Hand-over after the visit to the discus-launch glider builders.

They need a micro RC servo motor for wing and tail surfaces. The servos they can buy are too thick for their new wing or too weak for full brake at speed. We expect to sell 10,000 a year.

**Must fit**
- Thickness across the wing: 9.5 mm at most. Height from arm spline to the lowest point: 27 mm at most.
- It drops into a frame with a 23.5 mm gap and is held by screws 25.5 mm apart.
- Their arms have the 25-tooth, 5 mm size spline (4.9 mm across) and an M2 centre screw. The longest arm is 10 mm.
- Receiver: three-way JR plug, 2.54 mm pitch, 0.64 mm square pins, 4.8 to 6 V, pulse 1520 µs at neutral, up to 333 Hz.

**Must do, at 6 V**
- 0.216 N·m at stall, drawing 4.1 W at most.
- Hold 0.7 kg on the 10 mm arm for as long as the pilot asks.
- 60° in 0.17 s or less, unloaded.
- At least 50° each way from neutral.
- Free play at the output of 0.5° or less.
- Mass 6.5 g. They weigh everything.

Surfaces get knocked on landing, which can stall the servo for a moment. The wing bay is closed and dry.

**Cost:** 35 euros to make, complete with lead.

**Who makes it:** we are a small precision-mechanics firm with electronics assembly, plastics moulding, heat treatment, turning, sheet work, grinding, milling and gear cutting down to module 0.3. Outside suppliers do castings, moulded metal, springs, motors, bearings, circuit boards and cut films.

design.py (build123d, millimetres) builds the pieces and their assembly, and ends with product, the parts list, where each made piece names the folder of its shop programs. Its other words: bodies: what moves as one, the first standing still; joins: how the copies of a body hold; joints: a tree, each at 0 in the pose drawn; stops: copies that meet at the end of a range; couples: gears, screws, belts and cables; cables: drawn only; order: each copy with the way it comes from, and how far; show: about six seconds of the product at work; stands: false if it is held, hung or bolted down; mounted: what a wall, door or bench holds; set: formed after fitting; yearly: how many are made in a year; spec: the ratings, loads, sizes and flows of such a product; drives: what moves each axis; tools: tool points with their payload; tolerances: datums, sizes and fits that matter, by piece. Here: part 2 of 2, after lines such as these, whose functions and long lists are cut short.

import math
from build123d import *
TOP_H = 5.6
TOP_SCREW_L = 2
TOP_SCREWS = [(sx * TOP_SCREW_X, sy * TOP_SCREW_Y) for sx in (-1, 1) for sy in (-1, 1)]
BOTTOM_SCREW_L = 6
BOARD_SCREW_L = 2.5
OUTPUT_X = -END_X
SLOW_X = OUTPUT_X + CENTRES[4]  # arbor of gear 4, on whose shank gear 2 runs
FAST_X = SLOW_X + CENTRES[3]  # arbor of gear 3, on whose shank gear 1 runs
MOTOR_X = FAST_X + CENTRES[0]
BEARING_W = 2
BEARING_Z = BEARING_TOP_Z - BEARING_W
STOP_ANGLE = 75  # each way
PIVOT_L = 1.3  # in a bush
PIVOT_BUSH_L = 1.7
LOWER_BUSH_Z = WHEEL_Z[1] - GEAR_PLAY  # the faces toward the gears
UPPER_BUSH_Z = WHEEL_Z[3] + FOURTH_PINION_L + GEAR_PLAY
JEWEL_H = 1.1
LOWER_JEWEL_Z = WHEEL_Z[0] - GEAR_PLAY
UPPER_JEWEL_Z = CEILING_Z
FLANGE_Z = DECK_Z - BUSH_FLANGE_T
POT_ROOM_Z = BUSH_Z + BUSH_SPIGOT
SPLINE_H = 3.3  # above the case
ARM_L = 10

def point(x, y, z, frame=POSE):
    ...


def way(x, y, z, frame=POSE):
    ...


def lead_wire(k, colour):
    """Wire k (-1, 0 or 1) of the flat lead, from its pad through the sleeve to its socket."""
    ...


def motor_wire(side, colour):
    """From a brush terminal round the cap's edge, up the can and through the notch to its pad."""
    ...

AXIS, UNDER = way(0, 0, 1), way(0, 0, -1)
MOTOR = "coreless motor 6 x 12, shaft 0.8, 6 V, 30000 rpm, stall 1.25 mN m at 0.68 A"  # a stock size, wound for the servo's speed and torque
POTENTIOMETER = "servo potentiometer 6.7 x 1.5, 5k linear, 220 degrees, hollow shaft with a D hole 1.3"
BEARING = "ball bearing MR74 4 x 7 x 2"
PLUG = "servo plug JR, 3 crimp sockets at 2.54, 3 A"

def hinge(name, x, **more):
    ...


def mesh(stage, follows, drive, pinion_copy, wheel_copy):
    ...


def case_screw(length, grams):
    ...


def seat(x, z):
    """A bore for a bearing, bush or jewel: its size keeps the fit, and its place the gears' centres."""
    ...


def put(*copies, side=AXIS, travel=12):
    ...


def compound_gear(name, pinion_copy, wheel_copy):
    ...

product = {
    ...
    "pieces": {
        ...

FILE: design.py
        "Seal": {"bought": "round self-adhesive label 4.8", "material": "PET", "finish": "white plastic", "grams": 0.001},
        "Top screw": case_screw(TOP_SCREW_L, 0.017),
        "Bottom screw": case_screw(BOTTOM_SCREW_L, 0.036),
        "Board screw": case_screw(BOARD_SCREW_L, 0.019),
        "Motor can": {"bought": MOTOR, "material": "steel, nickel plated", "finish": "nickel", "grams": 0.47},
        "Motor cap": {"bought": MOTOR, "material": "PA6", "finish": "black plastic", "grams": 0.04},
        "Motor magnet": {"bought": MOTOR, "material": "NdFeB", "finish": "nickel", "grams": 0.62},
        "Motor winding": {"bought": MOTOR, "material": "copper and resin", "finish": "copper", "grams": 0.22},
        "Motor shaft": {"bought": MOTOR, "material": "stainless steel", "finish": "steel", "grams": 0.05},
        "Potentiometer": {"bought": POTENTIOMETER, "material": "PBT-GF30", "finish": "black plastic", "grams": 0.09},
        "Potentiometer shaft": {"bought": POTENTIOMETER, "material": "acetal (POM)", "finish": "white plastic", "grams": 0.008},
        "Bearing inner ring": {"bought": BEARING, "material": "bearing steel 100Cr6", "finish": "steel", "grams": 0.07},
        "Bearing outer ring": {"bought": BEARING, "material": "bearing steel 100Cr6", "finish": "steel", "grams": 0.16},
        "Jewel": {"bought": "ruby cup jewel 1 x 2 x 1.1 with entry cone, ground and polished", "material": "synthetic ruby", "finish": "#c2185b plastic", "grams": 0.011},
        "Stop pin": {"bought": "dowel pin ISO 8734 1 m6 x 3, hardened and ground", "material": "bearing steel 100Cr6", "finish": "steel", "grams": 0.018},
        "Sleeve": {"bought": "strain relief 3 x 1.4 x 10 with collar, moulded on the servo lead as supplied", "material": "TPE", "finish": "black rubber", "grams": 0.026},
        "Plug housing": {"bought": PLUG, "material": "PBT-GF30", "finish": "black plastic", "grams": 0.17},
        "Plug socket": {"bought": PLUG, "material": "phosphor bronze", "finish": "nickel", "grams": 0.05},
    },
    "bodies": {
        "case": ["Middle case-1"],
        "output": ["Output shaft-1", "Output wheel-1", "Stop pin-1", "Bearing inner ring-1", "Potentiometer shaft-1"],
        "gear 4": ["Fourth pinion-1", "Fourth wheel-1"],
        "gear 3": ["Third pinion-1", "Third wheel-1"],
        "gear 2": ["Second pinion-1", "Thin wheel-1"],
        "gear 1": ["First pinion-1", "First wheel-1"],
        "rotor": ["Motor shaft-1", "Motor winding-1", "Motor pinion-1"],
    },
    "joins": [
        ["Bush-1", "Middle case-1", "press"],
        ["Pivot bush-1", "Middle case-1", "press"],
        ["Pivot bush-2", "Top case-1", "press"],
        ["Jewel-1", "Middle case-1", "press"],
        ["Jewel-2", "Top case-1", "press"],
        ["Motor can-1", "Middle case-1", "glue"],
        ["Potentiometer-1", "Middle case-1", "glue"],
        ["Potentiometer-1", "Control board-1", "solder"],
        ["Insulator-1", "Bottom case-1", "glue"],
        ["Tail insulator-1", "Middle case-1", "glue"],
        ["Sleeve-1", "Bottom case-1", "glue"],
        ["Label-1", "Middle case-1", "glue"],
        ["Seal-1", "Middle case-1", "glue"],
        ["Motor pinion-1", "Motor shaft-1", "press"],
        ["First pinion-1", "First wheel-1", "stake"],
        ["Second pinion-1", "Thin wheel-1", "stake"],
        ["Third wheel-1", "Third pinion-1", "press"],
        ["Fourth wheel-1", "Fourth pinion-1", "press"],
        ["Output wheel-1", "Output shaft-1", "press"],
        ["Stop pin-1", "Output wheel-1", "press"],
        ["Bearing inner ring-1", "Output shaft-1", "press"],
        ["Potentiometer shaft-1", "Output shaft-1", "press"],
    ],
    "joints": [
        hinge("output", OUTPUT_X, range=[-STOP_ANGLE, STOP_ANGLE]),  # the controller commands 60 each way
        hinge("gear 4", SLOW_X),
        hinge("gear 3", FAST_X),
        hinge("gear 2", SLOW_X),  # gears 1 and 2 run on the shanks of gears 3 and 4, which turn the same way at a tenth of their speed
        hinge("gear 1", FAST_X),
        hinge("rotor", MOTOR_X),
    ],
    "stops": [{"joint": "output", "at": side * STOP_ANGLE, "between": ["Stop pin-1", "Middle case-1"]} for side in (-1, 1)],
    "couples": [
        mesh(4, "gear 4", "output", "Fourth pinion-1", "Output wheel-1"),
        mesh(3, "gear 3", "gear 4", "Third pinion-1", "Fourth wheel-1"),
        mesh(2, "gear 2", "gear 3", "Second pinion-1", "Third wheel-1"),
        mesh(1, "gear 1", "gear 2", "First pinion-1", "Thin wheel-1"),
        mesh(0, "rotor", "gear 1", "Motor pinion-1", "First wheel-1"),
    ],
    # At 6 V: 1.25 mN m x 96% (driver and lead) x 334 x 55% = 0.22 N m at stall, a third of it for good.
    # 30000 rpm / 334 = 540 degrees a second; with the drag of the grease, starting and braking it takes 0.15 s for 60 degrees.
    "drives": [{"joint": "output", "by": ["Motor can-1", "Motor shaft-1"], "rated": 0.07, "peak": 0.216, "speed": 400, "brake": False}],
    "tools": [{"on": "Output shaft-1", "at": point(OUTPUT_X, -ARM_L, TOP_H + SPLINE_H), "payload_kg": 0.7}],  # the lasting load, on the arm that the user fits
    # Rails: VIN, 4.8 to 6 V (7 from a fresh pack) and 0.7 A from the receiver, on the red and brown wires to J1; +3V3, 10 mA from the regulator U2.
    # Command: the orange wire to J1, through R5 to the controller U1.
    # Motor: 0.68 A at stall from the MOSFET bridge Q1 to Q4 (1.7 A), on the white and black wires from J2; Q5 and Q6 shift the high gates' level, Q1 and Q4 brake by shorting.
    # R1 to R4, R7 and R8 hold all six gates off while the controller is in reset or being programmed.
    # Potentiometer: across +3V3, its wiper through R6 to U1; its legs are soldered in the board.
    # There is no stop button: the drive stops with the supply.
    "cables": [
        lead_wire(-1, "#b4583a plastic"),
        lead_wire(0, "#d02a20 plastic"),
        lead_wire(1, "#ec6a3c plastic"),
        motor_wire(-1, "white plastic"),
        motor_wire(1, "black plastic"),
    ],
    "order": [
        {"put": ["Middle case-1"]},
        put("Bush-1", "Pivot bush-1", "Jewel-1"),
        put("Tail insulator-1", side=UNDER),
        {"group": "motor", "steps": [{"put": ["Motor can-1", "Motor cap-1", "Motor magnet-1", "Motor winding-1", "Motor shaft-1"]}, put("Motor pinion-1", travel=4)]},
        put("@motor", side=UNDER),
        {"group": "sensor", "steps": [{"put": ["Control board-1"]}, put("Potentiometer-1", "Potentiometer shaft-1", travel=4)]},
        put("@sensor", side=UNDER),  # with the lead and the motor's wires soldered on and clipped
        put("Board screw-1", side=UNDER),
        # The lead's free end, still without its housing, is threaded through the slot and drawn out as the case slides home; the collar seats last
        {"group": "bottom", "steps": [{"put": ["Bottom case-1"]}, put("Insulator-1", travel=5), put("Sleeve-1", side=way(1, 0, 1), travel=14)]},
        put("@bottom", side=UNDER, travel=14),
        put("Bottom screw-1", "Bottom screw-2", side=UNDER),
        *compound_gear("first gear", "First pinion-1", "First wheel-1"),
        *compound_gear("second gear", "Second pinion-1", "Thin wheel-1"),
        *compound_gear("third gear", "Third pinion-1", "Third wheel-1"),
        *compound_gear("fourth gear", "Fourth pinion-1", "Fourth wheel-1"),
        {"group": "stop wheel", "steps": [{"put": ["Output wheel-1"]}, put("Stop pin-1", side=UNDER, travel=3)]},
        {"group": "output gear", "steps": [
            {"put": ["Output shaft-1"]},
            put("Bearing inner ring-1", "Bearing outer ring-1", side=UNDER, travel=10),
            put("@stop wheel", side=UNDER, travel=8)]},
        put("@output gear"),  # the fullest that runs freely under the closed top, with the potentiometer at neutral; the journal enters the bush before the key meets it
        {"group": "top", "steps": [{"put": ["Top case-1"]}, put("Pivot bush-2", "Jewel-2", side=UNDER, travel=6)]},
        put("@top"),
        put(*[f"Top screw-{k + 1}" for k in range(len(TOP_SCREWS))]),
        put("Label-1", side=[0, -1, 0], travel=5),
        put("Seal-1", side=way(1, 0, 0), travel=6),
        put("Plug housing-1", "Plug socket-1", "Plug socket-2", "Plug socket-3", side=[-1, 0, 0]),  # the sockets are crimped first and then latch in
    ],
    "show": [
        {"move": {"output": 60}, "seconds": 1.2},
        {"move": {"output": -60}, "seconds": 2},
        {"move": {"output": 20}, "seconds": 1.4},
        {"move": {"output": -10}, "seconds": 0.8},
        {"move": {"output": 0}, "seconds": 0.6},
    ],
    "tolerances": {
        "Top case": {"features": [seat(OUTPUT_X, BEARING_Z + BEARING_W / 2), seat(SLOW_X, UPPER_BUSH_Z + PIVOT_BUSH_L / 2), seat(FAST_X, UPPER_JEWEL_Z + JEWEL_H / 2)]},
        "Middle case": {"features": [seat(OUTPUT_X, (FLANGE_Z + POT_ROOM_Z) / 2), seat(SLOW_X, LOWER_BUSH_Z - PIVOT_L), seat(FAST_X, LOWER_JEWEL_Z - JEWEL_H / 2)]},
    },
    "stands": False,
    "mounted": ["Middle case-1"],
    "spec": {"grams": 6.5, "mates": [["Output shaft-1", "M2"]], "volts": 6, "watts": 4.1, "loads": [{"joint": "output", "newton_metres": 0.216}]},
}
